# Remotely operated submarine rescue vehicle

**Who needs it**
- A submarine rescue service needs an unmanned, tethered vehicle that reaches a disabled submarine first, clears lines from it and delivers life-support stores.

**What it must do**
- Work at 914 m.
- Hold a stores pod upright, its axis at least 0.5 m ahead of the body, while other work goes on beside it.
- Reach other objects 1.0 m ahead of the body.
- Handle 100 kg at either working point, at full reach.
- Cut 35 mm fibre rope lying at any slope.
- Make 1 m/s ahead and 0.5 m/s sideways.
- Show lit colour video ahead, astern and of the work.
- Give a scanning sonar a clear view ahead and guard it from structure overhead. The guard holds full ahead thrust if a line snags on it.
- On loss of power, keep hold of its load and rise with the pod aboard.

**Limits**
- Body: 2.7 m long, 2.0 m wide, 2.0 m high, without the handling gear.
- Mass in air: 1,650 kg with a packed pod.
- Useful power on board: 21 kW, shaft and electrical loads together.
- Lifted by its tether at one point; allow twice its weight for the ship's motion.
- Salt water, outdoor storage, -10 to 45 °C.

**What it must fit**
- Stores pod: 300 mm diameter, 306 mm at the lid, 1,022 mm long, 70 kg packed.
- Tether: 26 mm, with a 22 mm core carrying 1,100 V three-phase (14 A), 1,100 V single-phase (2 A) and telemetry pairs.
- Tools with 19 mm T-bars to ISO 13628-8.

**Supply**
- 12 vehicles a year.
- The maker is a subsea equipment firm with its own machining, fabrication and test shops. Its suppliers cover castings, forgings, composites, plastics, rubber, electronics, hydraulics and surface treatment.

---

**What the dive asks**

At 914 m the sea presses with 1,025 × 9.81 × 914 = 9.2 MPa. A 100 kg load 1.5 m from a shoulder asks 1.5 kN m there, before the arm's own weight. A lift at twice 1,510 kg puts 29.6 kN on one pin. The pod displaces about 69 l, so its 70 kg nearly vanish in water.

**Oil or electricity for the muscles**

Electric thrusters would each need a drive in a dry housing, and the arms and cutter would still want oil. I use one pump for everything: 45 l/min at 207 bar is 15.5 kW, or about 18 kW at the shaft at 85%. A 19 kW oil-filled motor drives it. Six 250 W lamps and a 600 W supply add 2.1 kW.

**Floats high, weight low**

One foam block across the roof would bury the lifting point and the vertical thruster. I put a long float on each side, from 820 to 1,442 mm above the skids' soles, and two smaller ones under the roof, ahead of and behind the open middle bay. Together they hold 1,024 l of foam at 400 kg/m³, which lifts 1.024 × (1,025 - 400) = 640 kg. Pump, valves and boxes stand on a deck 110 mm up, so the vehicle stays upright.

The frame is 60 × 60 × 6 mm aluminium 6061 tube. Steel would be stiffer, but each kilogram of it weighs 0.87 kg in the sea and costs 1.4 l more foam. The tubes flood, so they carry no sea pressure.

**Four equal thrusters**

Two push ahead, one sideways and one vertically, through a 420 mm well in the deck. Each has a 300 mm propeller in a 305 mm duct. At 1,200 rpm its 12.5 cm³ motor takes 15 l/min. I estimate 25 N m there, against the 35 N m available. That is 3.1 kW, which an ideal duct turns into 1.4 kN; I count on 1.1 kN. A wave spring preloads the two angular contact bearings with 1.7 kN, so neither unloads when thrust reverses.

Ahead, 2.2 kN against 3.2 m² at a drag coefficient of 1 gives 1.16 m/s. Sideways, 1.1 kN against 3.5 m² gives 0.8 m/s. The tether's drag comes off both.

**Two arms with different work**

The port arm works and the starboard one holds the pod. A vane actuator at the shoulder would be neat, but it gives 1,200 N m and the load alone asks 1,490. A 50 mm cylinder pushes 1,963 mm² × 20.7 MPa = 40.6 kN. On its 80 mm lever that gives 3.2 kN m with the arm level. At the ends of travel the effective lever falls to 39 mm and the torque to 1.6 kN m, but there the load hangs closer in and asks at most 1.06, with the forearm level.

The working elbow has its shortest lever when straight. There it has 1.6 kN m against 0.74 from the load and roughly 0.1 from the forearm. The wrist bends and the pod arm's elbow ask 0.5 kN m or so, so vane actuators suit them. Check valves hold each arm joint and jaw when current fails, though a loaded roll motor can creep by its own leakage.

Barrels are aluminium. At the 51 mm mouth, between flats 64 mm apart, hoop stress is about 93 MPa against 240. Rods and pivot pins are strain-hardened 316. Pins turn in composite bushes, which need no grease.

**A cutter the hand can put down**

A cutter fixed to the arm would take away its hand. Mine stands in a holster between the arms, with a T-bar on its back and a 3 m coiled twin hose. The wrist turns its 42 mm throat to the rope. An 80 mm piston drives the blade with 5,027 mm² × 20.7 MPa = 104 kN on to a bronze anvil. The blade is hardened 420, because it must hold an edge. It can rust and is a wearing part.

**Keeping the sea out of the electronics**

Valve packs and high-voltage boxes are filled with oil at 0.7 bar over the sea, so their walls carry almost nothing. Power supply and telemetry need air. They sit in a 280 mm aluminium tube; at its 250 mm seal bores the stress is 2 × 9.2 × 140² / (140² - 125²) = 91 MPa, away from the screw holes. The chassis hangs on the aft cap and draws out astern.

The 1,100 V leads pass the box walls in flanged penetrators that cannot be unplugged. Low-voltage connectors on the can and the packs are keyed, with different threads for different supplies. Hoses cross the arms' swings and bends with slack, and rotary seals pass the jaw's oil across the wrist's roll. Eight large zinc anodes protect the aluminium frame beside stainless fittings.

**One lifting point, one guard**

The tether's socket swings in a bridge over the centre of gravity. At 29.6 kN its 20 mm pin bends over 18 mm a side: 14.8 kN × 18 mm / 779 mm³ = 342 MPa, against 515. The bridge lifts off by its two end pins to free the vertical thruster.

The guard hoop stands 85 mm behind the sonar's axis, and its bar passes 33 mm above the sonar's top. A narrow beam could come down ahead of the bar alone, so a loop of 40 mm tube reaches 230 mm ahead over the sonar's head. Its front lies 50° above the head's middle, so the view ahead stays open.

A stay behind holds the bar near each corner. With a single stay near the middle, a 2.2 kN pull at the far corner would put about 1.8 kN on the leg there, and 1,800 × 450 / 4,857 = 167 MPa on its foot weld. Welded 6061 yields at about 100. With two, the near stay takes 2.2 × 620 / 570 = 2.4 kN of the pull and loads the leg beside it with 2.4 × 550 / 510 = 2.6 kN up or down. The legs lean 24°, so this pushes the hoop sideways with 2.6 × tan 24° = 1.16 kN. Half on each leg gives 580 × 450 / 4,857 = 54 MPa at the foot welds, even without the bar's help.

The loop's arms meet the bar in line with the stays, so a line caught on the loop loads the feet no more than that. In the middle of its front it gives at most 2,200 × 570 / 4 / 3,709 = 85 MPa, away from the welds. Full upward thrust against structure overhead gives 1,100 × 230 / 3,709 = 68 MPa at an arm's weld.

With oil to spare the motors can reach 1,300 rpm and about 1.3 kN each, or 2.6 kN ahead. That is 1.3 / 1.1 = 1.18 times as much, and brings the foot welds to 64 MPa, the middle of the loop's front to 100 and an arm's weld to 81. The welds stay under their 100, and the loop's front, away from them, under 240.

**Making twelve a year**

Frame tubes are sawn and plates laser-cut, then welded and painted as one. Arm blocks and manifolds are milled and round pieces turned; neither needs tooling. Float skins are rotomoulded in HDPE and poured full. The side float is the same turned over, so one body mould and one nose mould serve both sides. The 48 propellers are laser-sintered in PA12 on stainless hubs, which avoids a mould for twisted blades.

Motor, pump, valves, vane actuators, seals, cameras, lamps and sonar are bought.

**Order of assembly**

The reservoir, relief valve and power unit go on to the deck first, then valve packs, boxes, thrusters and can. Arms, cutter, instruments and tether follow. The sonar goes in from ahead, under the guard's loop. The bow float, side floats and aft trim float go on last, in that order, on M16 bolts, and come off first for service. Final trim is done in a tank.

**Check against the brief**

- Depth: to be tested under pressure. The can's tube is worked out above; its drilled caps must be too, before that test.
- Pod: met, 0.64 m ahead against 0.5. Held level, it hangs 95 mm below the skids, so it must be raised for landing.
- Reach: met, 1.2 m ahead against 1.0.
- 100 kg: the joint torques suffice; the arms are to be load-tested. Free-swimming, a full load at full reach would take nearly all the vertical thrust and pitch the vehicle by an estimated 33°. Such a load needs a lift line, and the buyer is still to be asked for one; otherwise vertical thrust and stability must grow.
- Rope: 35 mm fits the throat; the cut is to be tested.
- Speed: not shown. At 1 m/s the hull takes 1.64 of the 2.2 kN, and thrust falls with speed; the tether's drag must be worked out against the rest, then tested. The pump feeds three thrusters at full thrust, not four.
- Video: met, with three cameras and six lamps.
- Sonar guard: clear view met, and cover from beams overhead; the end of a pole could still come down through the loop, which needs bars across it. The pull is worked out above for the hoop's corners and for the loop, up to the 2.6 kN that the motors can reach, and both hold; to be tested. The tracking transponder rises 84 mm above the hoop and is exposed; it must be moved lower or guarded.
- Power loss: the valves hold the load; how long the jaws grip as seals leak is to be tested. At the full 1,510 kg the vehicle is an estimated 9 kg light, too little to prove that it rises. Buoyancy must be measured and the tether's pull worked out; up to 30 kg of lead can come off the deck. Side floats 62 mm lower would hold 84 l less foam and lift 84 × 0.625 = 53 kg less, and it would sink. The pieces' estimated weight is 51 kg under the full one; what oil, hoses and cables don't take of that is made up with lead, in the tank.
- Body: met, 2.41 × 1.80 × 1.81 m against 2.7 × 2.0 × 2.0. The stowed working arm overhangs the port side by more than 0.3 m.
- Mass: 1,510 kg allowed for with the pod, within the 1,650. The pieces add up to an estimated 1,459 kg; to be weighed.
- Power: 18.3 + 2.1 = 20.4 kW useful at the pump's full output, against 21. Under 82% pump efficiency it fails, so that must be measured, and the pump set lower if need be. The deck supply must also cover the motor's losses. To stay within 14 A, the motor's efficiency times power factor must reach 18.3 / 26.7 = 0.69, for its maker to confirm. The other loads take 1.9 of their 2 A before losses, and must be added up in full.
- Lift: pin worked out; frame, bridge and potted tether to be proof-loaded.
- Salt water and temperature: to be tested.
- Fits: met in size. The clamp jaws' lining matches the 300 mm pod. The fingers' hollows match a 19 mm T-bar, with 19.6 mm grooves for its stem; a 27 mm bore takes the 26 mm tether.

Two more trade-offs remain. The stowed hand lies against the port float, so the elbow must open before other arm joints move. The pod arm's positions are not read, and it is steered by rate.

design.py (build123d, millimetres) builds the pieces and their assembly, and ends with product, the parts list, where each made piece names the folder of its shop programs. Its other words: bodies: what moves as one, the first standing still; joins: how the copies of a body hold; joints: a tree, each at 0 in the pose drawn; stops: copies that meet at the end of a range; loops: pins that close a linkage; cables: drawn only; order: each copy with the way it comes from, and how far; show: about six seconds of the product at work; yearly: how many are made in a year; spec: the ratings, loads, sizes and flows of such a product; drives: what moves each axis; tools: tool points with their payload; balances: it walks, flies, swims or balances. Part 1 of 6:

FILE: design.py
"""A remotely operated submarine rescue vehicle. x is to port, the bow is toward -y, the float noses stand at y = 0."""

import math
from collections import defaultdict, namedtuple
from contextlib import contextmanager

from build123d import *


# Floats
WIDTH = 1800
FLOAT_L, FLOAT_W, FLOAT_H, FLOAT_Z = 2400, 300, 622, 1131
FLOAT_R, FLOAT_INNER_R, SEAM_R, NOSE_L = 85, 16, 10, 140
SKIN = 6
STRAP_Y, STRAP_W, STRAP_T = (230, 1110, 1890), 13, 0.8
FLOAT_BOLT_DZ, INSERT_D, INSERT_PRESS, INSERT_L = 75, 40, 40.08, 70
FLOAT_X = WIDTH / 2 - FLOAT_W
TRIM_FLOAT_W, TRIM_FLOAT_H, TRIM_FLOAT_R, TRIM_FLOAT_BOLT_X, TRIM_FLOAT_END = 900, 250, 30, 350, 60  # each hangs under two roof rails
BOW_FLOAT_Y, BOW_FLOAT_PITCH = 790, 270
TRIM_X, TRIM_Y, TRIM_T, TRIM_SCREW, TRIM_STACKS = 435, 2210, 50, 60, (1, 2)  # to starboard and to port

# Frame
TUBE, TUBE_WALL, CRUSH_D, CRUSH_BORE = 60, 6, 25, 18
SKID_H, SKID_SUNK, SKID_SLIDE, SKID_SCREWS, TOE_L, TOE_SCREWS = 35, 18, 10, (100, 650, 1200, 1750), 90, (25, 65)
BOW_Y, STERN_Y = 500, 2350
POST_PITCH, POST_TOP = 510, 1240
SIDE_X = FLOAT_X - TUBE / 2
POST_Y = [BOW_Y + TUBE / 2 + k * POST_PITCH for k in range(4)]
FLOOR_Z = SKID_H + TUBE / 2
DECK_Z, DECK_T, DECK_Y = SKID_H + TUBE, 15, 660
DECK_TOP = DECK_Z + DECK_T
ROOF_X, ROOF_Z, ROOF_Y = SIDE_X - TUBE, 1120, 50
ROOF_TOP, ROOF_UNDER = ROOF_Z + TUBE / 2, ROOF_Z - TUBE / 2
HOOP_D, HOOP_WALL, HOOP_X, HOOP_Z, HOOP_LEAN, CAP_T = 45, 4, 335, 1700, 24, 10
HOOP_RISE = HOOP_Z - POST_TOP - CAP_T
HOOP_FOOT_X = HOOP_X + HOOP_RISE * math.tan(math.radians(HOOP_LEAN))
HOOP_MITRE = (90 - HOOP_LEAN) / 2
STAY_D, STAY_X, LOOP_REACH = 40, 285, 230  # the loop's arms stand in line with the stays
STAY_L, STAY_LEAN = math.hypot(POST_PITCH, HOOP_Z - ROOF_TOP), math.degrees(math.atan2(POST_PITCH, HOOP_Z - ROOF_TOP))
RAIL_D, RAIL_WALL, LAMP_RAIL_Y = 50, 4, 80
SONAR_RAIL_X, SONAR_RAIL_Y, SONAR_RAIL_Z = 330, 445, 1290
BAR_L, BAR_W, BAR_H, BAR_T, BAR_R, BAR_Y, BAR_TOP = 1170, 80, 75, 3, 4, 50, 955
BAR_HOLE, BAR_PITCH, BAR_HOLES, BAR_HOLE_Z, BAR_SCREW_DY = 42, 58, 20, 32, 15
HANGER_X, BRACKET_T, HANGER_HOLES, BAR_TOP_HOLES = 400, 12, (60, 95, 130), 9
DOWN_LAMP_X, DOWN_LAMP_Y, DOWN_LAMP_Z = 530, 380, 725
PAN_X, PAN_Y, PAN_DROP, CAMERA_DROP = 130, 255, 235, 100
AFT_Y, ALTIMETER_Z = 2290, 280
LIFT_Z, TETHER_RISE, LIFT_BEAM_H, BRACE_L, BRACE_LEAN = 1215, 12, 160, 800, 30
LIFT_Y, BRIDGE_SPAN, BRIDGE_TIES = 1230, POST_PITCH + TUBE / 2, ((90, -12), (450, -12))  # it is lifted over its centre of gravity
CLAMP_L, CLAMP_H, CLAMP_T, CLAMP_SCREW, CLAMP_EAR, CLAMP_SUNK, FOOT_PITCH, FOOT_T = 120, 32, 20, 52, 13, 15, 70, 20
SONAR_TURN = -30
TRANSPONDER_D, TRANSPONDER_L, RESPONDER_D, BAND_S = 90, 430, 50, (215, 405)

# Thrusters, along their flow from the face of the bracket
PROP_D, PROP_PITCH, PROP_BLADES, PROP_Z, HUB_D, HUB_L, HUB_AF = 300, 240, 5, 62, 90, 60, 32
BLADE_DEPTH, BLADE_ROOT, BLADE_TIP, BLADE_EDGE, HUB_FLANGE_D, HUB_FLANGE_T = 42, 26, 22, 5, 50, 5  # a blade's widths are taken round the axis
DUCT_BORE, DUCT_D, DUCT_L, STRUTS, SPIDER_T, SPIDER_PCD, GUARD_T, GUARD_PCD = 305, 348, 210, 6, 12, 335, 3, 322
POD_FLANGE_T, THRUSTER_D, THRUSTER_PCD, MOTOR_PCD, THRUSTER_BACK, THRUSTER_PLATE_T = 12, 80, 100, 66, -70, 20
SURGE_X, SURGE_Z, SWAY_Z, HEAVE_Z, LONG_REACH = 430, 600, 650, 870, 285
THRUST_BEARING_Z, BEARING_W, TANG, PILOT_L, PILOT_SEAL = (-49, 10), 15, 8, 15, 4.5
SEAL_HEAD_L, SEAT_D, SEAT_L = 23, 40, 7.5  # mechanical face seal 25, EN 12756
SEAL_HEAD_Z = THRUST_BEARING_Z[1] + BEARING_W
SEAT_Z = SEAL_HEAD_Z + SEAL_HEAD_L
WAVE_BORE, WAVE_D, WAVE_T, WAVE_TURNS, WAVES = 42, 51, 0.7, 5, 4  # the spring that preloads both bearings beyond the propeller's thrust
MOTOR_DRAIN = (0, 27, -120)

# On the deck
POWER_X, POWER_Y, POWER_Z, MOTOR_L, BELL_L, BELL_PCD = -270, 1450, 300, 500, 150, 210
SAE_B_PILOT, SAE_B_BOLTS = 101.6, 146  # SAE J744 B two-bolt pump flange
MOUNT_H, MOUNTS = 30, [(s * 110, back) for s in (-1, 1) for back in (30, 450)]
MOTOR_EARTH, DECK_EARTH = (-135, -130, -450), (-480, 1970)
BOX_L, BOX_W, HOOD_H, HOOD_WALL, HOOD_R = 270, 220, 115, 14, 30
BOX_CORNER, BOX_FOOT, HOOD_SUNK = (124, 95), (124, 55), 18
TUB_H, TUB_FLOOR, TUB_LID = 126, 25, 20
# Hoods and lids carry only oil fittings, given by x and thread, and lift off with all wiring in place
ROOF_PORTS = {"Hood relief valve": (-90, 16), "Bleed valve": (-30, 10), "Union M16": (90, 16)}
# A pack's supply and sensor leads enter its manifold's side, and rise in wells beside the board; each voltage has a thread of its own
PACK_ENTRIES, PACK_ENTRY_Z, WIRE_WELL_Y, WIRE_WELL_D = ((55, 16), (-55, 10)), 50, 86, 12
# The 1100 V leads enter the front wall of their box by flanged penetrators, which go on without turning
PENETRATORS, SUPPLY_ENTRY, BOX_ENTRY_Z = {"termination": (-70, 0, 70), "transformer": (-70,)}, (70, 20), 90
PENETRATOR_HOLE, PENETRATOR_FLANGE, PENETRATOR_T, PENETRATOR_SCREWS, PENETRATOR_SEAL = 25, 54, 8, 20, 32
# Each compensator, and the reservoir, is charged by a self-sealing coupling and bled at its head: x, y and thread
COMPENSATOR_PORTS, RESERVOIR_PORTS = {"Fill coupling": (0, -32, 16), "Bleed valve": (0, 32, 10)}, {"Fill coupling": (-75, -45, 16), "Bleed valve": (75, -45, 10)}
COMPENSATOR_H, RESERVOIR_H = 260, 480
FUSE, FUSE_X, EARTH_X, TRANSFORMER_D, TRANSFORMER_H = (24, 56, 28), 106, -106, 184, 90
# Valve faces, with the spool along Y: bore of the ports, x of P and T, y of A and B, and the four M5
ValveFace = namedtuple("ValveFace", "bore supply service screws")
SIZE_02 = ValveFace(4.5, (9, -9), (-7.7, 7.7), ((-11.25, -12), (-12, 12), (12, 12), (11.25, -12)))  # ISO 4401-02
SIZE_03 = ValveFace(7, (10.4, -10.4), (-8.8, 8.7), ((-15.5, -21.5), (-16.25, 19), (16.25, 19), (15.5, -21.5)))  # ISO 4401-03
# Manifolds: stations and their pitch, height, the heights of the A and B rows of unions, their thread, and the drilling behind it
Bank = namedtuple("Bank", "count pitch height rows port way face")
ARM_BANK, THRUSTER_BANK = Bank(7, 34, 75, (62, 36), 10, 5, SIZE_02), Bank(4, 55, 90, (74, 40), 16, 8, SIZE_03)
GALLERY_Y, GALLERY_Z, DROP_Y, WAY_Y = 18, 22, 14, -30
HOLDING_H, VALVE_GRIP, BOARD_RISE = 25, 50, 65
HEADER_X, HEADER_Y, HEADER_L, HEADER_W, HEADER_H, HEADER_PORTS, HEADER_FOOT = 480, 1195, 200, 50, 50, (-75, -25, 25, 75), ((-17, -50, 0), (17, 50, 0))
PACK_X, PACK_Y, THRUSTER_PACK_Y, AFT_BOX_X, AFT_BOX_Y = 375, 850, 812, 190, 2200
BOARD_L, BOARD_W, BOARD_T, BOARD_HOLE = 130, 150, 1.6, (55, 68)
BOARD_PLUGS, COIL_ROW, COIL_PITCH = ((-54, 0), (54, 0)), 64, 5.08  # supply and bus, sensors; the rows of coil plugs
CAN_D, CAN_BORE, CAN_L, CAN_PCD, CAN_FLANGE, CAN_PLUG, CAN_PORT_PCD = 280, 250, 460, 265, 15, 25, 160  # closure 250 H8/f7
CAN_X, CAN_Y, CAN_Z, SADDLE_Y, SADDLE_SCREW, SADDLE_W = 90, 2020, 540, (1650, 1930), 162, 200  # its chassis draws out aft, over the boxes and between the thrusters
CAN_LEADS = {"bow": 24, "aft camera": 16, "aft lamp": 12, "grabber": 16, "thruster": 16, "altimeter": 16, "supply": 20, "arm": 16}  # the threads of its connectors, in their ring
ALTIMETER_Y = sum(SADDLE_Y) / 2
TRAY_L, TRAY_W, TRAY_T, TRAY_LIP, TRAY_LIP_W, TRAY_BOARD = 390, 200, 6, 50, 110, 110
TRAY_R, TRAY_EARTH, CAN_VENT = 9, (80, 45), 60
VENT_BORE, VENT_SEALS, VENT_CORD, VENT_L = 12, (26, 32), 1.5, 36
MODULES = {"Power supply": (215, 115, 50, 132, -1), "Fuse block": (50, 120, 40, 270, -1), "Lamp relay block": (90, 120, 40, 344, -1),  # length, width, height, place, side
           "Multiplexer": (90, 150, 55, 255, 1), "Insulation monitor": (34, 90, 40, 322, 1), "Compass": (40, 60, 30, 365, 1)}
RESERVOIR, FILTERS, COMPENSATORS = (330, 1225), [(-425, 1380), (425, 1420)], [(335, y) for y in (1700, 1820, 1940)]
RELIEF, DRAINS = (285, 1470), [(-70, 50, 7), (-30, -75, 16), (0, 75, 7), (30, -75, 7), (70, 50, 7), (0, 35, 6)]  # four thrusters' and the pump's case oil, and the level sensor's socket
ANODE_H, ANODE_SUNK = 32, 10
ANODES = [(s * x, y) for s in (-1, 1) for x, y in ((440, 950), (440, 1660), (440, 1800), (355, 2200))]
DECK_WINDOWS = [(s * PACK_X, PACK_Y, 180, 120) for s in (-1, 1)] + [(0, THRUSTER_PACK_Y, 180, 180), (-250, 1740, 220, 240), (CAN_X, ALTIMETER_Y, 220, 200)]
HEAVE_Y, WELL_D = POST_Y[1] - TUBE / 2 + LONG_REACH, 420  # the heave thruster's jet leaves by a well in the deck

# Arms: a link lies along its X and pivots about its Y
ARM_X, ARM_Y, ARM_Z, BOW_PLATE_H, BASE_W, BASE_BOLTS, BASE_T = 435, 430, 330, 320, 190, 150, 20
SHOULDER_L, UPPER_L, FORE_L, GRABBER_L = 120, 760, 240, 475
EAR_R, EAR_ROOT, BASE_FILLET = 42, 52, 10.5
GAP, BLOCK, PLATE_T, BLOCK_H, SLOT, PIN_D, BUSH_D = 65, 61.5, 15, 130, 28, 20, 23
PIVOT_D, PIVOT_BUSH_D, PIVOT_FLANGE = 25, 28, 35  # the pins of shoulders and elbow also carry the swing's torque
PLAY, PRESS, K5, N7 = 0.05, 0.04, 0.01, 0.02
LEVER, ANCHOR, SHOULDER_LEVER, ELBOW_LEVER, SWING_ANCHOR = 80, 350, -88, 202, 83
ELBOW_SLOT_ANGLE, ELBOW_SLOT_FLOOR, SHOULDER_SLOT_ANGLE, SHOULDER_SLOT_FLOOR = 143, 17, -36, 18
FLAT, POT_TANG, DOWEL_D, DOWEL_L = 1, 3, 12, 30
ARM_TOP, SPINE_T, SPINE_START, FLAG_R, KEEPER_PITCH = 60, 20, 100, 17, 48
UPPER_SPINE, GRABBER_SPINE = (120, 240, 365, 490, 610), (120, 235, 350)
BALL_S, BALL_D, BALL_RISE, STALK_D, STALK_L = 175, 130, 175, 12, 130
CLIP_D, CLIP_T, CLIP_Z, CLIP_SCREW_Z, UPPER_CLIPS, GRABBER_CLIP = 35, 2, 46, 18, (295, 550), 290
FORE_BOLTS_X, FLANGE_BOLTS, FLANGE_DOWELS = 140, 19, 25
VANE_R, VANE_W, VANE_PAD, KNUCKLE_T = 56, 58, (20, 46), 15
WRIST_L = 2 * VANE_R + KNUCKLE_T
END_BLOCK_T, END_SCREWS, END_DOWELS = 30, (-11, 11), (-30, 30)
END_BLOCK_X = GRABBER_L - VANE_R - END_BLOCK_T / 2
CYL_D, CYL_BORE, CYL_ROD, CYL_CLOSED, CYL_STROKE, CYL_BASE, PISTON_L, CYL_MOUTH = 64, 50, 25, 278, 139, 21, 28, 224
CYL_PORTS, CYL_BELLY, CYL_BELLY_D, BARREL_BUSH_L = (24, 186), (12, 200), 78, 15
CYL_TAIL = 22  # behind the anchor pin; the shoulder's and the elbow's barrels swing tail to tail
STUD_L, SPOTFACE = {10: 8, 12: 12, 16: 12, 20: 12, 24: 12}, 1.5  # ISO 9974 studs
STUD_PITCH, STUD_AF = {10: 1, 12: 1.5, 16: 1.5, 20: 1.5, 24: 1.5}, {10: 14, 12: 17, 16: 22, 20: 27, 24: 32}
UNION_L, MAIN_UNION_L, PLUG_L = 26, 30, 45
OVERTRAVEL, BLADE_OVERTRAVEL = 5, 2  # jaws and blade meet their work before their pistons bottom

# Seals of all cylinders; the guide rings keep metal off metal by half the gap
SEAL_GAP, GLIDE_DEPTH, GLIDE_W, GUIDE_T, PISTON_GUIDE_W, ROD_GUIDE_W = 0.4, 5.5, 4.2, 1.5, 4, 9.7  # glide ring grooves to ISO 7425
GLIDE_T, GLIDE_CORD = 2.6, 3.55
SKIRT_L, SKIRT_GUIDE, SKIRT_SEAL = 13, 3.5, 9.1  # along a piston's full diameter
ROD_SEAL_W, ROD_SEAL_H, ROD_SEAL_GROOVE, ROD_SEAL_SPREAD, WIPER_W, WIPER_LIP = 4, 5, 6, 0.3, 4, 2.5  # ISO 5597 and ISO 6195
ROD_SEAL_Z, ROD_GUIDE_Z, MOUTH_RELIEF = 9, 2.5, 1  # from a gland's outer and inner end; a bore is wider where a piston's seal passes a port on its way in
TOOL_RELIEF, LEAD_IN_ANGLE = 2, 20  # in the jaws and the cutter the seal passes its port unsqueezed, and a cone leads it into the bore (ISO 3601-2)
FORE_COVER, FORE_COVER_Z, FORE_COVER_T, FORE_COVER_SCREWS = (66, 190), -60, 3, (80, 176)

# Hand, along its X from the last bend
YOKE_X, ROLL_MOTOR_X, WRIST_X, WRIST_END, PALM_X, FINGER_X, GRIP_X, POD_X = 68, 84, 124, 226, 238, 315, 390, 490
WRIST_D, SPINDLE_D, JOURNAL_D, JAW_BORE, JAW_BASE, JAW_STROKE, JAW_PISTON, JAW_THREAD = 110, 65, 60, 50, 166, 18, 18, 14
WRIST_BOLTS, PALM_BOLTS, WRIST_SEALS, WRIST_GALLERIES, WRIST_PILOT = (40, 23), (20, 38), (156.5, 181.5, 206.5), (163, 200), 78
WRIST_BUSH_L, WRIST_BUSH_T, WRIST_BUSH_FLANGE, WRIST_END_PLAY = 15, 2.5, 75, 0.3
CIRCLIP_X, CIRCLIP_T, CIRCLIP_GROOVE, SHIM_T = 129, 2, (57, 2.15), 1  # DIN 471 60 x 2
WRIST_RECESS = CIRCLIP_X + CIRCLIP_T + SHIM_T + WRIST_END_PLAY + WRIST_BUSH_T
PALM_T, PALM_SCREW, PALM_WELL = 20, 10, 44  # the palm holds the gland, on which the piston stops when the jaw is open
FINGER_PIN_D, FINGER_BUSH_D, LINK_PIN_L = 16, 18, 32
LINK_PIN_D, LINK_BUSH_D, LINK_PRESS, TAIL_R, STUD_LENGTH, STUD_SUNK = 12, 14, 0.03, 12, 30, 16
WRIST_LOOP = 105
YOKE_ANODE, BUTTON_D, BUTTON_H, BUTTON_GRIP = 56, 36, 14, 5
FINGER_W, FINGER_NECK, STEM_GROOVE = 40, 36, 19.6  # grooved both ways for a T-bar to ISO 13628-8
FINGER_Y, FINGER_T, TAIL, JAW_OPEN, LINK_L, LINK_T, CHEEK_GAP, CHEEK_T, CROSS_Y, CROSS_X = 42, 20, 28, 37, 26, 6, 33, 12, 14, 256
TAIL_PIN = (-TAIL * math.sin(math.radians(JAW_OPEN / 2)), -TAIL * math.cos(math.radians(JAW_OPEN / 2)))
CROSS_PIN_X = FINGER_X + TAIL_PIN[0] - math.sqrt(LINK_L**2 - (FINGER_Y + TAIL_PIN[1] - CROSS_Y) ** 2)
HANDLE_D, HANDLE_L, POLE_D, POLE_L, POLE_DROP, POLE_TURN = 19, 74, 40, 430, 60, -22

# Stores pod and its clamp
POD_D, POD_L, POD_DOME, POD_GRIP, POD_PCD, LID_T = 300, 890, 120, 305, 280, 12
LINING_T, BAND_T, BAND_H, BAND_ARC, RIM_T, RIM_W = 3, 6, 90, (28, 145), 10, 25  # the band starts so far out that its weld doesn't soften the lever's eye
LINING_ARC = (BAND_ARC[0], BAND_ARC[1] - 15)  # the bare tips slide on the pod, and draw it in
LINING_PEGS, PEG_HOLE = (84, 104, 124), 5.5  # screws through the band, whose tips keep the glued lining from creeping
POD_VENT_D, POD_VENT_Z, POD_VENT_TURN, POD_SEAMS = 36, 380, -65, (4, 455)
BAND_R = POD_D / 2 + LINING_T + BAND_T

# Cutter, along its ram from the head of its body. It stands nose down in a holster on the bow; the arm takes it by the T-bar on its back, and turns it to a line of any slope
CUTTER_L, CUTTER_T, CUTTER_BACK, CUTTER_LIP, THROAT, THROAT_X, BLADE_D, BLADE_L, BLADE_STROKE = 185, 100, 100, 58, 42, 105, 50, 78, 46
RAM_BORE, RAM_ROD, RAM_D, RAM_L, RAM_GLAND, GUIDE_PIN_X, GUIDE_SLOT = 80, 40, 125, 98, 20, 51, 3.5
RAM_BOLTS, RAM_THREAD, RAM_END, CUTTER_ANODE = (44, 27), (27, 2), 26, (35, -72)
HANDLE_X, HANDLE_RISE, HANDLE_FLANGE, HANDLE_T, HANDLE_SCREWS = 40, 60, 60, 8, 20
HOLSTER_L, HOLSTER_W, HOLSTER_H, FUNNEL_H, FUNNEL_FLARE, HOLSTER_PLAY = 180, 120, 90, 18, 7, 0.3

# Tether termination, along the tether from its pin
TETHER_D, CORE_D, SOCKET_FLOOR, SOCKET_BORE, SOCKET_MOUTH, CORE_WINDOW = 26, 22, 91, 46, 188, (26, 91, 157)  # the window lies so far out that the core stays above the bridge
POTTING_Z, POTTING_L, POTTING_D, CONE_END = 169, 90, 47, 279
TETHER_SWEEP, SOCKET_HEEL, SOCKET_FLAT = 98, 58, 30  # from its rest astern to 20 past plumb; the flat under the socket meets one stop pin at both ends

ARM_POSE = dict(swing=56, shoulder=4, elbow=98, pitch=32, yaw=-42, roll=204)
GRABBER_POSE = dict(swing=16, shoulder=11, elbow=7, roll=5)

COARSE = {3: 0.5, 4: 0.7, 5: 0.8, 6: 1, 8: 1.25, 10: 1.5, 12: 1.75, 16: 2}
CLEAR = {3: 3.4, 4: 4.5, 5: 5.5, 6: 6.6, 8: 9, 10: 11, 12: 13.5, 16: 17.5}
HEAD_D = {3: 5.5, 4: 7, 5: 8.5, 6: 10, 8: 13, 10: 16, 12: 18, 16: 24}
X, Y, Z = Vector(1, 0, 0), Vector(0, 1, 0), Vector(0, 0, 1)
ON_FLOOR = (Align.CENTER, Align.CENTER, Align.MIN)


# ---------------------------------------------------------------- Features

FEATURES = []  # outlines, holes, threads and turned profiles of the piece that is being built


def at(point, z=Z, x=None):
    """A place at a point, with its Z and X along the given directions."""
    return Location(Plane(Vector(point), x_dir=x, z_dir=z))


def polar(r, angle):
    return r * math.cos(math.radians(angle)), r * math.sin(math.radians(angle))


def ring_of(pcd, count, z=0, start=0):
    return [(*polar(pcd / 2, start + 360 * k / count), z) for k in range(count)]


def corners(a, b, z=0):
    return [(s * a, t * b, z) for s in (-1, 1) for t in (-1, 1)]


def belt(*circles):
    """The face inside a belt that runs anticlockwise round circles (x, y, r); r is 0 at a sharp corner and negative in a hollow one."""
    circles = [(*c, 0)[:3] for c in circles]
    pairs = list(zip(circles, circles[1:] + circles[:1]))
    normals = [math.degrees(math.atan2(b[1] - a[1], b[0] - a[0]) - math.acos((a[2] - b[2]) / math.dist(a[:2], b[:2]))) for a, b in pairs]
    on = lambda c, angle: Vector(c[0], c[1]) + Vector(*polar(c[2], angle))
    edges = []
    for k, (a, b) in enumerate(pairs):
        turn = (normals[k] - normals[k - 1]) % 360 - 360 * (a[2] < 0)
        if a[2]:
            edges.append(Edge.make_three_point_arc(*(on(a, normals[k - 1] + turn * part) for part in (0, 0.5, 1))))
        edges.append(Edge.make_line(on(a, normals[k]), on(b, normals[k])))
    return Face(Wire(edges))


def rounded(length, width, r, x=0, y=0):
    return belt(*[(x + s * (length / 2 - r), y + t * (width / 2 - r), r) for s, t in ((1, 1), (-1, 1), (-1, -1), (1, -1))])


def slab(face, z0, z1, plane=Plane.XY, mode=Mode.ADD):
    """Extrudes a face from z0 to z1 over a plane."""
    FEATURES.append(dict(kind="outline", face=plane * face))
    extrude(plane.offset(z0) * face, z1 - z0, dir=plane.z_dir, mode=mode)


def block(x, y, z, mode=Mode.ADD):
    with Locations((sum(x) / 2, sum(y) / 2, sum(z) / 2)):
        Box(abs(x[1] - x[0]), abs(y[1] - y[0]), abs(z[1] - z[0]), mode=mode)


def boss(point, along, d, length, mode=Mode.ADD):
    with Locations(at(point, along)):
        Cylinder(d / 2, length, align=ON_FLOOR, mode=mode)


def section(profile):
    return Face(Wire.make_polygon([(d / 2, 0, z) for d, z in profile]))


def turned(*profile, mode=Mode.ADD):
    """Revolves a half section, given as (diameter, z), about Z."""
    FEATURES.append(dict(kind="profile", points=profile))
    revolve(section(profile), Axis.Z, mode=mode)


def groove(d, root, z, width=4.15):
    """The corners of a groove about z, in the order of rising z."""
    return (d, z - width / 2), (root, z - width / 2), (root, z + width / 2), (d, z + width / 2)


def hole(points, along, profile, **words):
    cutter = Solid.revolve(section([(0, 0), *profile]), 360, Axis.Z)
    add([at(p, along) * cutter for p in points], mode=Mode.SUBTRACT)
    FEATURES.extend(dict(at=Vector(p), along=Vector(along), **words) for p in points)


def drilled(points, along, d, depth, end="through", kind="drill"):
    """Holes that end "through", in the drill's "point" or "flat"."""
    hole(points, along, [(d, 0), (d, depth), (0, depth + 0.3 * d * (end == "point"))], kind=kind, d=d, depth=depth, end=end)


def reamed(points, along, d, depth):
    drilled(points, along, d, depth, kind="ream")


def tapped(points, along, d, depth, pitch=None, end="point"):
    """Tapped holes; under a blind one the tap drill goes three pitches deeper, or half that if it ends flat."""
    pitch = pitch or COARSE[d]
    core, under = round(d - pitch + 0.01, 1), {"point": 3, "flat": 1.5, "through": 2}[end] * pitch
    below = [(0, depth)] if end == "through" else [(core, depth), (core, depth + under), (0, depth + under + 0.3 * core * (end == "point"))]
    hole(points, along, [(d, 0), (d, depth), *below], kind="tap", d=d, depth=depth, end=end, pitch=pitch, core=core, under=under)


def counterbored(points, along, d, depth, sunk):
    drilled(points, along, CLEAR[d], depth)
    drilled(points, along, HEAD_D[d] + 2, sunk, end="flat")


def ports(points, along, depth):
    """M10 x 1 ports in a round wall: spotface, thread, and a small drilling that alone enters the bore."""
    drilled(points, along, 17, SPOTFACE, end="flat")
    tapped([Vector(p) + along * SPOTFACE for p in points], along, 10, STUD_L[10] + 1.5, 1, end="flat")
    drilled(points, along, 4, depth)


def open_ports(points, along, d, depth, end="through"):
    """Ports for a stud of thread d, with their tap drill run on to a depth."""
    drilled(points, along, d - STUD_PITCH[d], depth, end)
    tapped(points, along, d, STUD_L[d] + 3, STUD_PITCH[d], end="through")


def skirt(bore, z):
    """The corners of a piston's rim from z on, with the grooves of its guide ring and seal, between its relieved ends."""
    d = bore - SEAL_GAP
    return (bore - 3, z), (d, z), *groove(d, bore - 2 * GUIDE_T, z + SKIRT_GUIDE, PISTON_GUIDE_W), *groove(d, bore - 2 * GLIDE_DEPTH, z + SKIRT_SEAL, GLIDE_W), (d, z + SKIRT_L), (bore - 3, z + SKIRT_L)


def lead_in(bore, z):
    """The corners of the cone that leads a piston's seal from the wider mouth into a bore that ends at z; its edges are polished round."""
    return (bore + TOOL_RELIEF, z + TOOL_RELIEF / 2 / math.tan(math.radians(LEAD_IN_ANGLE))), (bore, z)


def gland_bore(inner, outer, rod=CYL_ROD):
    """The corners of a gland's bore from the sea inward, with the grooves of its wiper, rod seal and guide ring."""
    d, seal, heel = rod + SEAL_GAP, rod + 2 * ROD_SEAL_W, outer - WIPER_LIP
    return ((rod + 3, outer), (rod + 3, heel), (seal, heel), (seal, heel - WIPER_W), (d, heel - WIPER_W), *groove(d, seal, outer - ROD_SEAL_Z - ROD_SEAL_GROOVE / 2, ROD_SEAL_GROOVE)[::-1],
            *groove(d, rod + 2 * GUIDE_T, inner + ROD_GUIDE_Z + ROD_GUIDE_W / 2, ROD_GUIDE_W)[::-1], (d, inner + 0.5), (d + 1, inner))


def thread(point, along, d, pitch, length, male=True):
    """Notes a thread on a shank or in a bore that is drawn plain."""
    FEATURES.append(dict(kind="thread", at=Vector(point), along=Vector(along), d=d, pitch=pitch, depth=length, male=male))


def hexagon(point, along, across, height, turn=30, mode=Mode.ADD):
    with BuildSketch(Plane(Vector(point), z_dir=along)) as flats:
        RegularPolygon(across / 2, 6, major_radius=False, rotation=turn)
    extrude(flats.sketch, height, dir=along, mode=mode)


def nipple(point, along, d=10):
    """The union or socket of a bought unit, 3 d long."""
    hexagon(Vector(point) - Vector(along) * 4, along, 1.4 * d, d + 4)
    boss(point, along, 1.2 * d, 3 * d)


def features_of(make, *sizes):
    """A piece, and the table of its outlines, holes, threads and profiles."""
    FEATURES.clear()
    return make(*sizes), list(FEATURES)


# ---------------------------------------------------------------- Frame


def box_tube(length, start=0):
    with BuildSketch(Plane.XY.offset(start)) as walls:
        Rectangle(TUBE, TUBE)
        Rectangle(TUBE - 2 * TUBE_WALL, TUBE - 2 * TUBE_WALL, mode=Mode.SUBTRACT)
    extrude(walls.sketch, length - start)


def mitre(length, start, end):
    """Cuts the ends of a tube that lies along Z, at angles about Y."""
    split(bisect_by=Plane((0, 0, 0), z_dir=(-math.tan(math.radians(start)), 0, 1)), keep=Keep.TOP)
    split(bisect_by=Plane((0, 0, length), z_dir=(-math.tan(math.radians(end)), 0, 1)), keep=Keep.BOTTOM)


def round_tube(d, wall, length, start=0, end=0):
    boss((0, 0, -d), Z, d, length + 2 * d)
    boss((0, 0, -d), Z, d - 2 * wall, length + 2 * d, Mode.SUBTRACT)
    mitre(length, start, end)


def foot_holes(s):
    """An instrument's screws clamp the lower wall only, and go in through the upper."""
    places = [s + k * FOOT_PITCH / 2 for k in (-1, 1)]
    drilled([(TUBE / 2, 0, z) for z in places], -X, 16, TUBE_WALL)
    drilled([(-TUBE / 2, 0, z) for z in places], X, CLEAR[8], TUBE_WALL)


def make_bottom_rail():
    with BuildPart() as rail:
        box_tube(STERN_Y - BOW_Y)
        tapped([(-TUBE / 2, 0, s) for s in SKID_SCREWS], X, 6, TUBE_WALL, end="through")
    return rail.part


def make_floor_rail():
    length = 2 * SIDE_X - TUBE
    with BuildPart() as rail:
        box_tube(length)
        tapped([(-TUBE / 2, 0, s) for a in TOE_SCREWS for s in (a, length - a)], X, 6, TUBE_WALL, end="through")
        drilled([(-TUBE / 2, 0, s) for s in (TOE_L + 20, length - TOE_L - 20)], X, 9, TUBE)  # floods and drains
    return rail.part


def make_post():
    with BuildPart() as post:
        box_tube(POST_TOP - DECK_Z)
        drilled([(-TUBE / 2, 0, FLOAT_Z + s * FLOAT_BOLT_DZ - DECK_Z) for s in (-1, 1)], X, CRUSH_D, TUBE)
        drilled([(-TUBE / 2, 0, 25)], X, 9, TUBE)  # floods and drains
    return post.part


def make_crush_tube():
    with BuildPart() as tube:  # its welds fill the chamfers, and are dressed flush
        turned((CRUSH_BORE, 0), (CRUSH_D - 4, 0), (CRUSH_D, 2), (CRUSH_D, TUBE - 2), (CRUSH_D - 4, TUBE), (CRUSH_BORE, TUBE))
    return tube.part


def make_centre_post():
    with BuildPart() as post:
        box_tube(ROOF_UNDER - DECK_TOP)
        drilled([(-TUBE / 2, 0, s) for s in (25, ROOF_UNDER - DECK_TOP - 25)], X, 9, TUBE)
    return post.part


def make_brace():
    with BuildPart() as brace:
        box_tube(BRACE_L + TUBE, -TUBE)
        mitre(BRACE_L, -BRACE_LEAN, 90 - BRACE_LEAN)
        drilled([(0, -TUBE / 2, s) for s in (50, BRACE_L - 80)], Y, 9, TUBE)
    return brace.part


def make_lift_beam():
    half = ROOF_X - TUBE / 2
    with BuildPart() as beam:
        slab(belt((half, 0), (-half, 0), (-half, -100), (-200, 20 - LIFT_BEAM_H, 20), (200, 20 - LIFT_BEAM_H, 20), (half, -100)), 0, BASE_T)
    return beam.part


def make_top_rail():
    with BuildPart() as rail:
        box_tube(STERN_Y - ROOF_Y)
        foot_holes(AFT_Y - ROOF_Y)
    return rail.part


def make_roof_rail():
    with BuildPart() as rail:
        box_tube(2 * ROOF_X - TUBE)
        foot_holes(ROOF_X - TUBE / 2 + PAN_X)
        drilled([(TUBE / 2, 0, ROOF_X - TUBE / 2 + s * TRIM_FLOAT_BOLT_X) for s in (-1, 1)], -X, CRUSH_D, TUBE)
    return rail.part


def make_lamp_rail():
    with BuildPart() as rail:
        round_tube(RAIL_D, RAIL_WALL, 2 * ROOF_X - TUBE)
        drilled([(-RAIL_D / 2, 0, ROOF_X - TUBE / 2)], X, 6, 2 * RAIL_WALL)
    return rail.part


def make_sonar_rail():
    with BuildPart() as rail:
        round_tube(RAIL_D, RAIL_WALL, 2 * SONAR_RAIL_X)
        drilled([(-RAIL_D / 2, 0, 30)], X, 6, 2 * RAIL_WALL)
    return rail.part


def make_hoop_leg():
    with BuildPart() as leg:
        round_tube(HOOP_D, HOOP_WALL, HOOP_RISE / math.cos(math.radians(HOOP_LEAN)), -HOOP_LEAN, HOOP_MITRE)
        drilled([(-HOOP_D / 2, 0, 35)], X, 6, 2 * HOOP_WALL)
    return leg.part


def make_hoop_bar():
    with BuildPart() as bar:
        round_tube(HOOP_D, HOOP_WALL, 2 * HOOP_X, -HOOP_MITRE, HOOP_MITRE)
    return bar.part


def make_hoop_stay():
    with BuildPart() as stay:
        round_tube(STAY_D, HOOP_WALL, STAY_L - 8, -STAY_LEAN)
        drilled([(0, -STAY_D / 2, STAY_L)], Y, HOOP_D, STAY_D, end="flat")
        drilled([(-STAY_D / 2, 0, 50)], X, 6, 2 * HOOP_WALL)
    return stay.part


def make_loop_arm():
    with BuildPart() as arm:  # its X points outboard
        round_tube(STAY_D, HOOP_WALL, LOOP_REACH, 0, 45)
        boss((-STAY_D, 0, 0), X, HOOP_D, 2 * STAY_D, Mode.SUBTRACT)
        drilled([(0, -STAY_D / 2, LOOP_REACH - 60)], Y, 6, STAY_D)  # floods and drains
    return arm.part


def make_loop_bar():
    with BuildPart() as bar:
        round_tube(STAY_D, HOOP_WALL, 2 * STAY_X, 45, -45)
    return bar.part


def make_post_cap():
    with BuildPart() as cap:
        slab(rounded(105, TUBE, 4), 0, CAP_T)
    return cap.part


def make_rail_stand():
    with BuildPart() as stand:
        slab(belt((-26, 0), (26, 0), (0, SONAR_RAIL_Z - ROOF_TOP, 33)), 0, BRACKET_T)
    return stand.part


def make_bar_hanger():
    drop, ahead = ROOF_Z - BAR_TOP, BAR_Y - LAMP_RAIL_Y
    with BuildPart() as hanger:
        slab(belt((0, 0, 38), (ahead - 32, -drop), (ahead + 32, -drop)), 0, BRACKET_T)
        drilled([(0, 0, 0)], Z, RAIL_D + 0.1, BRACKET_T)
        drilled([(ahead * z / drop, -z, 0) for z in HANGER_HOLES], Z, BRACKET_T, BRACKET_T)
        tapped([(ahead + s * BAR_SCREW_DY, -drop, BRACKET_T / 2) for s in (-1, 1)], Y, 6, 16)
    return hanger.part


def make_lamp_tab():
    x, y = DOWN_LAMP_X - SIDE_X, DOWN_LAMP_Y - BOW_Y
    with BuildPart() as tab:
        slab(belt((25, 0), (-25, 0), (x, y + FOOT_PITCH / 2, 18), (x, y - FOOT_PITCH / 2, 18)), 0, CAP_T)
        drilled([(x, y + s * FOOT_PITCH / 2, 0) for s in (-1, 1)], Z, CLEAR[8], CAP_T)
    return tab.part


def make_altimeter_tab():
    reach = ALTIMETER_Y - SADDLE_Y[0] - CLAMP_T / 2
    with BuildPart() as tab:
        slab(belt((-40, 0), (40, 0), (FOOT_PITCH / 2, reach, 18), (-FOOT_PITCH / 2, reach, 18)), 0, CAP_T)
        drilled([(s * FOOT_PITCH / 2, reach, 0) for s in (-1, 1)], Z, CLEAR[8], CAP_T)
    return tab.part


def deck_screws():
    """Where screws come up through the deck into what stands on it."""
    boxes = [(-PACK_X, PACK_Y), (0, THRUSTER_PACK_Y), (PACK_X, PACK_Y)] + [(s * AFT_BOX_X, AFT_BOX_Y) for s in (-1, 1)]
    points = [(x + a, y + b) for x, y in boxes for a, b, _ in corners(*BOX_FOOT)]
    points += [(x + s * FOOT_PITCH / 2, y) for x, y in [*FILTERS, *COMPENSATORS, RELIEF] for s in (-1, 1)]
    points += [(s * HEADER_X + a, HEADER_Y + b) for s in (-1, 1) for a, b, _ in HEADER_FOOT]
    return points + [(RESERVOIR[0] + a, RESERVOIR[1] + b) for a, b, _ in ring_of(150, 3, start=90)]


def make_deck():
    with BuildPart() as deck:
        slab(rounded(2 * SIDE_X - TUBE - 20, STERN_Y - 10 - DECK_Y, 20, 0, (STERN_Y - 10 + DECK_Y) / 2), 0, DECK_T)
        for x, y, length, width in DECK_WINDOWS:
            slab(rounded(length, width, 40, x, y), 0, DECK_T, mode=Mode.SUBTRACT)
        drilled([(0, HEAVE_Y, 0)], Z, WELL_D, DECK_T)
        drilled([(x, y, 0) for x, y in deck_screws()], Z, CLEAR[8], DECK_T)
        tapped([(*DECK_EARTH, 0)], Z, 5, DECK_T, end="through")  # its seat is masked from the paint
        drilled([(POWER_X + x, POWER_Y + y, 0) for x, y in MOUNTS], Z, CLEAR[10], DECK_T)
        tapped([(x, y, 0) for x, y in ANODES] + [(TRIM_X * s, TRIM_Y + TRIM_SCREW * t, 0) for s, t, _ in corners(1, 1)], Z, 10, DECK_T, end="through")
    return deck.part


def make_bow_plate():
    with BuildPart() as plate:
        slab(rounded(2 * FLOAT_X - 16, BOW_PLATE_H, 10), 0, BASE_T)
        drilled([(s * ARM_X + x, y, 0) for s in (-1, 1) for x, y, _ in corners(BASE_BOLTS / 2, BASE_BOLTS / 2)], Z, CLEAR[16], BASE_T)
        drilled([(s * 250, 0, 0) for s in (-1, 1)], Z, 110, BASE_T)
    return plate.part


SWING_ANCHOR_X, SWING_ANCHOR_Y = ARM_X - polar(ANCHOR, SWING_ANCHOR)[1], ARM_Y - polar(ANCHOR, SWING_ANCHOR)[0]
BOW_PLATE_Y = BOW_Y + TUBE


def anchor_holes(points, flag=90):
    """Bores for anchor pins, each with the tapped hole that keeps its pin."""
    reamed([(x, y, 0) for x, y in points], Z, PIN_D, PLATE_T)
    tapped([(x + polar(FLAG_R, flag)[0], y + polar(FLAG_R, flag)[1], 0) for x, y in points], Z, 6, PLATE_T, end="through")


def make_anchor_plate():
    with BuildPart() as plate:
        slab(belt((160, BOW_PLATE_Y), (-160, BOW_PLATE_Y), (-SWING_ANCHOR_X, SWING_ANCHOR_Y, 28), (SWING_ANCHOR_X, SWING_ANCHOR_Y, 28)), 0, PLATE_T)
        drilled([(0, BOW_PLATE_Y - 85, 0)], Z, 90, PLATE_T)
        anchor_holes([(s * SWING_ANCHOR_X, SWING_ANCHOR_Y) for s in (-1, 1)])
    return plate.part


def make_lift_lug():
    with BuildPart() as lug:
        slab(belt((-TUBE / 2, ROOF_TOP - LIFT_Z), (TUBE / 2, ROOF_TOP - LIFT_Z), (0, 0, 34)), 0, PLATE_T)
        reamed([(0, 0, 0)], Z, PIN_D, PLATE_T)
    return lug.part


TETHER_STOP = polar((SOCKET_FLAT + PIN_D / 2) / math.cos(math.radians(TETHER_SWEEP / 2)), TETHER_RISE + TETHER_SWEEP / 2 - 90)  # astern of and below the socket's pin


def make_bridge_plate():
    eye = LIFT_Y - POST_Y[1]
    stop = (eye + TETHER_STOP[0], TETHER_STOP[1])
    with BuildPart() as plate:
        slab(belt((0, 0, 34), (*stop, 28), (BRIDGE_SPAN, 0, 34), (eye, 0, 52)), 0, PLATE_T)
        anchor_holes([(0, 0), (eye, 0), stop, (BRIDGE_SPAN, 0)])
        drilled([(*tie, 0) for tie in BRIDGE_TIES], Z, CLEAR[10], PLATE_T)
    return plate.part


def make_bridge_tie():
    with BuildPart() as tie:
        turned((0, 0), (29, 0), (30, 0.5), (30, GAP - 0.5), (29, GAP), (0, GAP))
        tapped([(0, 0, 0)], Z, 10, 18)
        tapped([(0, 0, GAP)], -Z, 10, 18)
    return tie.part


def make_thruster_plate(reach, notch=False):
    with BuildPart() as plate:
        slab(belt((0, 0, 66), (reach, -55), (reach, 55)), -THRUSTER_PLATE_T, 0)
        if notch:
            block((reach - TUBE, reach), (-TUBE / 2 - 0.3, TUBE / 2 + 0.3), (-THRUSTER_PLATE_T, 0), Mode.SUBTRACT)
        drilled([(0, 0, 0)], -Z, THRUSTER_D + 0.6, THRUSTER_PLATE_T)
        tapped(ring_of(THRUSTER_PCD, 4, start=45), -Z, 8, THRUSTER_PLATE_T, end="through")
    return plate.part


def make_saddle():
    with BuildPart() as saddle:
        half, floor = SADDLE_W / 2, DECK_TOP - CAN_Z
        slab(belt((-half, floor), (half, floor), (half + 60, -200, -60), (180, -60), (180, -1), (-180, -1), (-180, -60), (-half - 60, -200, -60)), 0, CLAMP_T)
        boss((0, 0, 0), Z, CAN_D, CLAMP_T, Mode.SUBTRACT)
        tapped([(s * SADDLE_SCREW, -1, CLAMP_T / 2) for s in (-1, 1)], -Y, 8, 20)
    return saddle.part


def make_saddle_arch():
    with BuildPart() as arch:
        boss((0, 0, 0), Z, CAN_D + 26, CLAMP_T)
        block((-180, 180), (0, 15), (0, CLAMP_T))
        split(bisect_by=Plane.ZX.offset(1))
        boss((0, 0, 0), Z, CAN_D, CLAMP_T, Mode.SUBTRACT)
        drilled([(s * SADDLE_SCREW, 15, CLAMP_T / 2) for s in (-1, 1)], -Y, CLEAR[8], 14)
    return arch.part


def make_skid(length, screws, bevel):
    rise = SKID_H * math.tan(math.radians(bevel))
    with BuildPart() as skid:
        slab(belt((rise, 0), (length - rise, 0), (length, SKID_H), (0, SKID_H)), -TUBE / 2, TUBE / 2, Plane.XZ)
        drilled([(screws[1], 0, 0)], Z, 10.5, SKID_H)  # places it; in the slots it can grow with warmth
        for s in screws:
            slab(belt((s - SKID_SLIDE / 2, 0, 11), (s + SKID_SLIDE / 2, 0, 11)), 0, SKID_SUNK, mode=Mode.SUBTRACT)
        for s in screws[:1] + screws[2:]:
            slab(belt((s - SKID_SLIDE / 2, 0, 5.25), (s + SKID_SLIDE / 2, 0, 5.25)), 0, SKID_H, mode=Mode.SUBTRACT)
    return skid.part


def make_skid_sleeve():
    with BuildPart() as sleeve:
        turned((6.5, SKID_SUNK - 2), (20, SKID_SUNK - 2), (20, SKID_SUNK), (10, SKID_SUNK), (10, SKID_H), (6.5, SKID_H))
    return sleeve.part


def make_bow_bar():
    with BuildPart() as bar:
        for inset, mode in ((0, Mode.ADD), (BAR_T, Mode.SUBTRACT)):
            side, bend = BAR_W / 2 - BAR_T - BAR_R, BAR_T + BAR_R
            slab(belt((inset - BAR_W / 2, -BAR_H), (BAR_W / 2 - inset, -BAR_H), (side, -bend, bend - inset), (-side, -bend, bend - inset)), -BAR_L / 2, BAR_L / 2, Plane.YZ, mode)
        drilled([((k - (BAR_HOLES - 1) / 2) * BAR_PITCH, -BAR_W / 2, BAR_HOLE_Z - BAR_H) for k in range(BAR_HOLES)], Y, BAR_HOLE, BAR_T)
        drilled([((k - (BAR_TOP_HOLES - 1) / 2) * 2 * BAR_PITCH, -BAR_SCREW_DY, 0) for k in range(BAR_TOP_HOLES)], -Z, CLEAR[8], BAR_T)
        drilled(corners(HANGER_X, BAR_SCREW_DY), -Z, CLEAR[6] + 0.4, BAR_T)
    return bar.part


def make_clamp_saddle():
    half = CLAMP_L / 2
    with BuildPart() as saddle:
        slab(belt((-half, 1), (half, 1), (half - 10, CLAMP_H - 10, 10), (10 - half, CLAMP_H - 10, 10)), -CLAMP_T / 2, CLAMP_T / 2)
        boss((0, 0, -CLAMP_T / 2), Z, RAIL_D, CLAMP_T, Mode.SUBTRACT)
        counterbored([(s * FOOT_PITCH / 2, 1, 0) for s in (-1, 1)], Y, 8, CLAMP_H - 1, CLAMP_SUNK - 1)
        tapped([(s * CLAMP_SCREW, 1, 0) for s in (-1, 1)], Y, 6, 14)
    return saddle.part

def make_clamp_cap():
    half = CLAMP_L / 2
    with BuildPart() as cap:
        slab(belt((-half, 1), (half, 1), (half, CLAMP_EAR), (38, CLAMP_EAR + 6, -6), (0, 0, RAIL_D / 2 + 10), (-38, CLAMP_EAR + 6, -6), (-half, CLAMP_EAR)), -CLAMP_T / 2, CLAMP_T / 2)
        boss((0, 0, -CLAMP_T / 2), Z, RAIL_D, CLAMP_T, Mode.SUBTRACT)
        drilled([(s * CLAMP_SCREW, CLAMP_EAR, 0) for s in (-1, 1)], -Y, CLEAR[6], CLAMP_EAR - 1)
    return cap.part



FLOAT_BOLTS = [(0, y, s * FLOAT_BOLT_DZ) for y in (POST_Y[0], POST_Y[3]) for s in (-1, 1)]
POUR_HOLE, NOSE_POUR_HOLE = (0, FLOAT_L / 2, 0), (FLOAT_W / 2, NOSE_L, 0)


def float_form(nose, inset=0, seam_r=SEAM_R):
    """The float's body or nose, or the room that lies inset within it. Its flat inner side is at x = 0."""
    y0, y1 = (0, NOSE_L) if nose else (NOSE_L, FLOAT_L)
    with BuildPart() as form:
        block((inset, FLOAT_W - inset), (y0 + inset, y1 - inset), (inset - FLOAT_H / 2, FLOAT_H / 2 - inset))
        inner, seam = (lambda e: e.center().X < inset + 0.01), (lambda e: abs(e.center().Y - (y1 - inset if nose else y0 + inset)) < 0.01)
        fillet(form.edges().filter_by(lambda e: not inner(e) and not seam(e)), FLOAT_R - inset)
        fillet(form.edges().filter_by(lambda e: inner(e) and not seam(e)), FLOAT_INNER_R - inset)
        fillet(form.edges().filter_by(seam), seam_r - inset)
    return form.part


def make_float_skin():
    with BuildPart() as skin:
        add(float_form(False))
        add(float_form(False, SKIN), mode=Mode.SUBTRACT)
        drilled(FLOAT_BOLTS + [POUR_HOLE], X, INSERT_D, SKIN)
    return skin.part


def make_nose_skin():
    with BuildPart() as skin:
        add(float_form(True))
        add(float_form(True, SKIN), mode=Mode.SUBTRACT)
        drilled([NOSE_POUR_HOLE], -Y, INSERT_D, SKIN)
    return skin.part


INSERT_PROFILE = [(0, 0), (INSERT_PRESS, 0), *[p for z in (25, 50) for p in groove(INSERT_PRESS, INSERT_D - 6, z, 10)], (INSERT_PRESS, INSERT_L - 1), (INSERT_D - 2, INSERT_L), (0, INSERT_L)]


def make_float_core(nose):
    with BuildPart() as core:
        add(float_form(nose, SKIN, SEAM_R + 4))
        if not nose:
            hole(FLOAT_BOLTS, X, INSERT_PROFILE[1:], kind="insert")
    return core.part


def trim_float_bolts(pitch):
    return corners(TRIM_FLOAT_BOLT_X, pitch / 2)


def trim_float_form(pitch, inset=0):
    with BuildPart() as form:  # hangs from z = 0
        with Locations((0, 0, -TRIM_FLOAT_H / 2)):
            Box(TRIM_FLOAT_W - 2 * inset, pitch + 2 * (TRIM_FLOAT_END - inset), TRIM_FLOAT_H - 2 * inset)
        fillet(form.edges(), TRIM_FLOAT_R - inset)
    return form.part


def make_trim_float_skin(pitch):
    with BuildPart() as skin:
        add(trim_float_form(pitch))
        add(trim_float_form(pitch, SKIN), mode=Mode.SUBTRACT)
        drilled(trim_float_bolts(pitch) + [(0, 0, 0)], -Z, INSERT_D, SKIN)
    return skin.part


def make_trim_float_core(pitch):
    with BuildPart() as core:
        add(trim_float_form(pitch, SKIN))
        hole(trim_float_bolts(pitch), -Z, INSERT_PROFILE[1:], kind="insert")
    return core.part


def make_trim_weight():
    with BuildPart() as weight:
        slab(rounded(100, 180, 10), 0, TRIM_T)
        drilled([(0, s * TRIM_SCREW, 0) for s in (-1, 1)], Z, CLEAR[10], TRIM_T)
    return weight.part


def make_float_insert():
    with BuildPart() as insert:  # the foam keys into its grooves
        turned(*INSERT_PROFILE)
        tapped([(0, 0, 0)], Z, 16, 42)
    return insert.part


def make_float_strap():
    with BuildPart() as strap:
        for out, mode in ((STRAP_T, Mode.ADD), (0, Mode.SUBTRACT)):
            big, small = (FLOAT_W - FLOAT_R, FLOAT_H / 2 - FLOAT_R), (FLOAT_INNER_R, FLOAT_H / 2 - FLOAT_INNER_R)
            outline = belt((*big, FLOAT_R + out), (*small, FLOAT_INNER_R + out), (small[0], -small[1], FLOAT_INNER_R + out), (big[0], -big[1], FLOAT_R + out))
            slab(outline, -STRAP_W / 2, STRAP_W / 2, Plane.XZ, mode)
    return strap.part


# ---------------------------------------------------------------- Thrusters

DUCT_Z = POD_FLANGE_T + SPIDER_T
DUCT_END = DUCT_Z + DUCT_L


def make_thruster_housing():
    back, lip = THRUSTER_BACK, SEAT_Z + SEAT_L
    with BuildPart() as housing:  # the seal's seat goes in from the oil's side, and the oil presses it on to the lip
        turned((54, back), (THRUSTER_D - 2, back), (THRUSTER_D, back + 1), (THRUSTER_D, 0), (119, 0), (120, 0.5), (120, POD_FLANGE_T - 0.5), (119, POD_FLANGE_T), (70, POD_FLANGE_T), (70, 59), (68, 60),
               (36, 60), (35, 59.5), (35, lip), (SEAT_D, lip), (SEAT_D, SEAT_Z + 0.5), (SEAT_D + 1.5, SEAT_Z - 1.5), (45, SEAT_Z - 1.5), (45, SEAL_HEAD_Z),
               (52 - N7, SEAL_HEAD_Z), (52 - N7, THRUST_BEARING_Z[1]), (52, THRUST_BEARING_Z[1] - 1), (52, back + 1))  # the front bearing sits tight, and the rear one slides under its spring
        drilled(ring_of(THRUSTER_PCD, 4, POD_FLANGE_T, 45), -Z, CLEAR[8], POD_FLANGE_T)
        tapped(ring_of(MOTOR_PCD, 4, back, 45), Z, 6, 14)
    return housing.part


def make_propeller_shaft():
    rear, front, nut, seat = THRUST_BEARING_Z[0] + BEARING_W, THRUST_BEARING_Z[1], PROP_Z + HUB_L, 25 + K5
    with BuildPart() as shaft:  # the front bearing slides freely over the seal's place
        turned((0, -67), (23, -67), (seat, -66), (seat, rear), (31, rear), (31, front), (seat, front), (seat, SEAL_HEAD_Z), (25 - PLAY, SEAL_HEAD_Z), (25 - PLAY, PROP_Z - 1), (24, PROP_Z), (20 - PLAY, PROP_Z), (20 - PLAY, nut - 2), (19, nut - 1),
               (13, nut - 1), (13, nut + 2), (16, nut + 3), (16, nut + 25), (13, nut + 26.5), (0, nut + 26.5))
        thread((0, 0, nut + 26.5), -Z, 16, 2, 24.5)
        slab(belt((0, PROP_Z + 17, 3), (0, PROP_Z + 43, 3)), -11, -6.5, Plane.XZ, Mode.SUBTRACT)  # keyway, DIN 6885
        slab(rounded(TANG, 36, 3.5), -67, -57, mode=Mode.SUBTRACT)  # takes the motor's tang
    return shaft.part


def make_seal_head():
    face = SEAL_HEAD_L + 0.2  # its spring presses it on to the seat
    with BuildPart() as head:  # the bellows grips the shaft, and backs on to the bearing's inner ring
        turned((24.3, 0), (33, 0), (33, 3), (39, 3), (39, SEAL_HEAD_L - 4), (33, SEAL_HEAD_L - 4), (33, face), (27, face), (27, 8), (24.3, 8))
    return head.part


def make_wave_spring():
    gap, lead = THRUST_BEARING_Z[0] - THRUSTER_BACK - PILOT_L, WAVE_T + 0.02
    swing = (gap + 0.5 - WAVE_T - lead * (WAVE_TURNS - 0.5 / WAVES)) / 2  # its crests press on both faces
    height = lambda turns: swing - 0.25 + lead * (turns - 0.25 / WAVES) - swing * math.sin(2 * math.pi * WAVES * turns)
    steps = 8 * WAVES
    edge = lambda d: Edge.make_spline([Vector(*polar(d / 2, 360 * k / steps), height(k / steps)) for k in range(steps * WAVE_TURNS + 1)])
    with BuildPart() as spring:  # one flat wire, wound in nested turns
        extrude(Face.make_surface_from_curves(edge(WAVE_BORE), edge(WAVE_D)), WAVE_T, dir=Z)
    return spring.part


def blade_section(part):
    """A blade's cut across the axis, at a part of its depth: thick in the middle and thin at both edges, for thrust both ways."""
    fullness = 4 * part * (1 - part)
    root, tip = ((BLADE_EDGE + (width - BLADE_EDGE) * fullness) / 2 for width in (BLADE_ROOT, BLADE_TIP))
    reach, rise = math.sqrt((PROP_D / 2) ** 2 - tip**2), part * BLADE_DEPTH
    return Pos(0, 0, (HUB_L - BLADE_DEPTH) / 2 + rise) * Rot(0, 0, 360 * rise / PROP_PITCH) * belt((36, -root), (reach, -tip), (reach, tip), (36, root))


def make_propeller():
    length = HUB_L - 0.2  # it lies between the hub's flange and the nut's washer
    with BuildPart() as propeller:
        turned((0, 0), (HUB_D - 16, 0), (HUB_D, 3), (HUB_D, length - 3), (HUB_D - 20, length), (0, length))
        blade = Solid.make_loft([blade_section(k / 8).outer_wire() for k in range(9)])
        with PolarLocations(0, PROP_BLADES):
            add(blade)
        hexagon((0, 0, 0), Z, HUB_AF + 0.4, HUB_L, 0, Mode.SUBTRACT)
        boss((0, 0, 0), Z, HUB_FLANGE_D + 0.6, HUB_FLANGE_T, Mode.SUBTRACT)
    return propeller.part


def hub_hexagon():
    return belt(*[polar(HUB_AF / math.sqrt(3), 60 * k) for k in range(6)])


def make_propeller_hub():
    with BuildPart() as hub:
        turned((0, 0), (HUB_FLANGE_D - 1, 0), (HUB_FLANGE_D, 0.5), (HUB_FLANGE_D, HUB_FLANGE_T), (HUB_AF + 6, HUB_FLANGE_T), (HUB_AF + 6, HUB_L), (0, HUB_L))
        slab(rounded(HUB_FLANGE_D, HUB_FLANGE_D, 5) - hub_hexagon(), HUB_FLANGE_T, HUB_L, mode=Mode.SUBTRACT)
        reamed([(0, 0, 0)], Z, 20, HUB_L)
        block((0, 12.8), (-3, 3), (0, HUB_L), Mode.SUBTRACT)  # keyway, DIN 6885
    return hub.part


def duct_section():
    """The nozzle's foil, as radius and distance from its lip."""
    r, lip = DUCT_BORE / 2, DUCT_D / 2 - 3
    return belt((lip - 7, 3, 3), (lip, 3, 3), (r + 15, DUCT_L), (r + 2.5, DUCT_L), (r, 120), (r + 120, 50, 120))


def make_duct():
    with BuildPart() as duct:
        revolve(Plane.XZ * duct_section(), Axis.Z)
        tapped(ring_of(SPIDER_PCD, STRUTS), Z, 5, 20)
        tapped(ring_of(GUARD_PCD, 3, DUCT_L), -Z, 5, 15)
    return duct.part


def make_duct_spider():
    with BuildPart() as spider:
        with BuildSketch():
            Circle(60)
            with PolarLocations(SPIDER_PCD / 4, STRUTS):
                SlotCenterToCenter(SPIDER_PCD / 2, 14)
        extrude(amount=SPIDER_T)
        drilled([(0, 0, 0)], Z, 70.4, SPIDER_T)
        drilled(ring_of(THRUSTER_PCD, 4, start=45), Z, CLEAR[8], SPIDER_T)
        drilled(ring_of(SPIDER_PCD, STRUTS), Z, CLEAR[5], SPIDER_T)
    return spider.part


def make_duct_guard():
    with BuildPart() as guard:
        with BuildSketch():
            for d, width in ((GUARD_PCD + 14, 14), (240, 6), (160, 6), (80, 8)):
                Circle(d / 2)
                Circle(d / 2 - width, mode=Mode.SUBTRACT)
            with PolarLocations(97, 6):
                Rectangle(122, 8)
        extrude(amount=GUARD_T)
        drilled(ring_of(GUARD_PCD, 3), Z, CLEAR[5], GUARD_T)
    return guard.part


def make_thruster_motor():
    with BuildPart() as motor:
        turned((30.2, PILOT_L), (51, PILOT_L), (52 - PLAY, PILOT_L - 1), *groove(52 - PLAY, 47, PILOT_SEAL)[::-1], (52 - PLAY, 0), (THRUSTER_D, 0), (THRUSTER_D, -112), (THRUSTER_D - 12, -120), (0, -120), (0, -40), (30.2, -40))
        boss((0, 0, PILOT_L - 6), Z, WAVE_BORE, 6, Mode.SUBTRACT)
        drilled(ring_of(MOTOR_PCD, 4, 0, 45), -Z, CLEAR[6], 14)
        drilled(ring_of(MOTOR_PCD + 2, 4, -14, 45), -Z, 16, 110)
        for s in (-1, 1):
            nipple((s * 16, 0, -120), -Z, 14)
        nipple(MOTOR_DRAIN, -Z, 7)
    return motor.part


def make_thruster_motor_shaft():
    with BuildPart() as shaft:
        boss((0, 0, -39.8), Z, 30, 42)
        block((0.1 - TANG / 2, TANG / 2 - 0.1), (-11, 11), (2, 12))
    return shaft.part
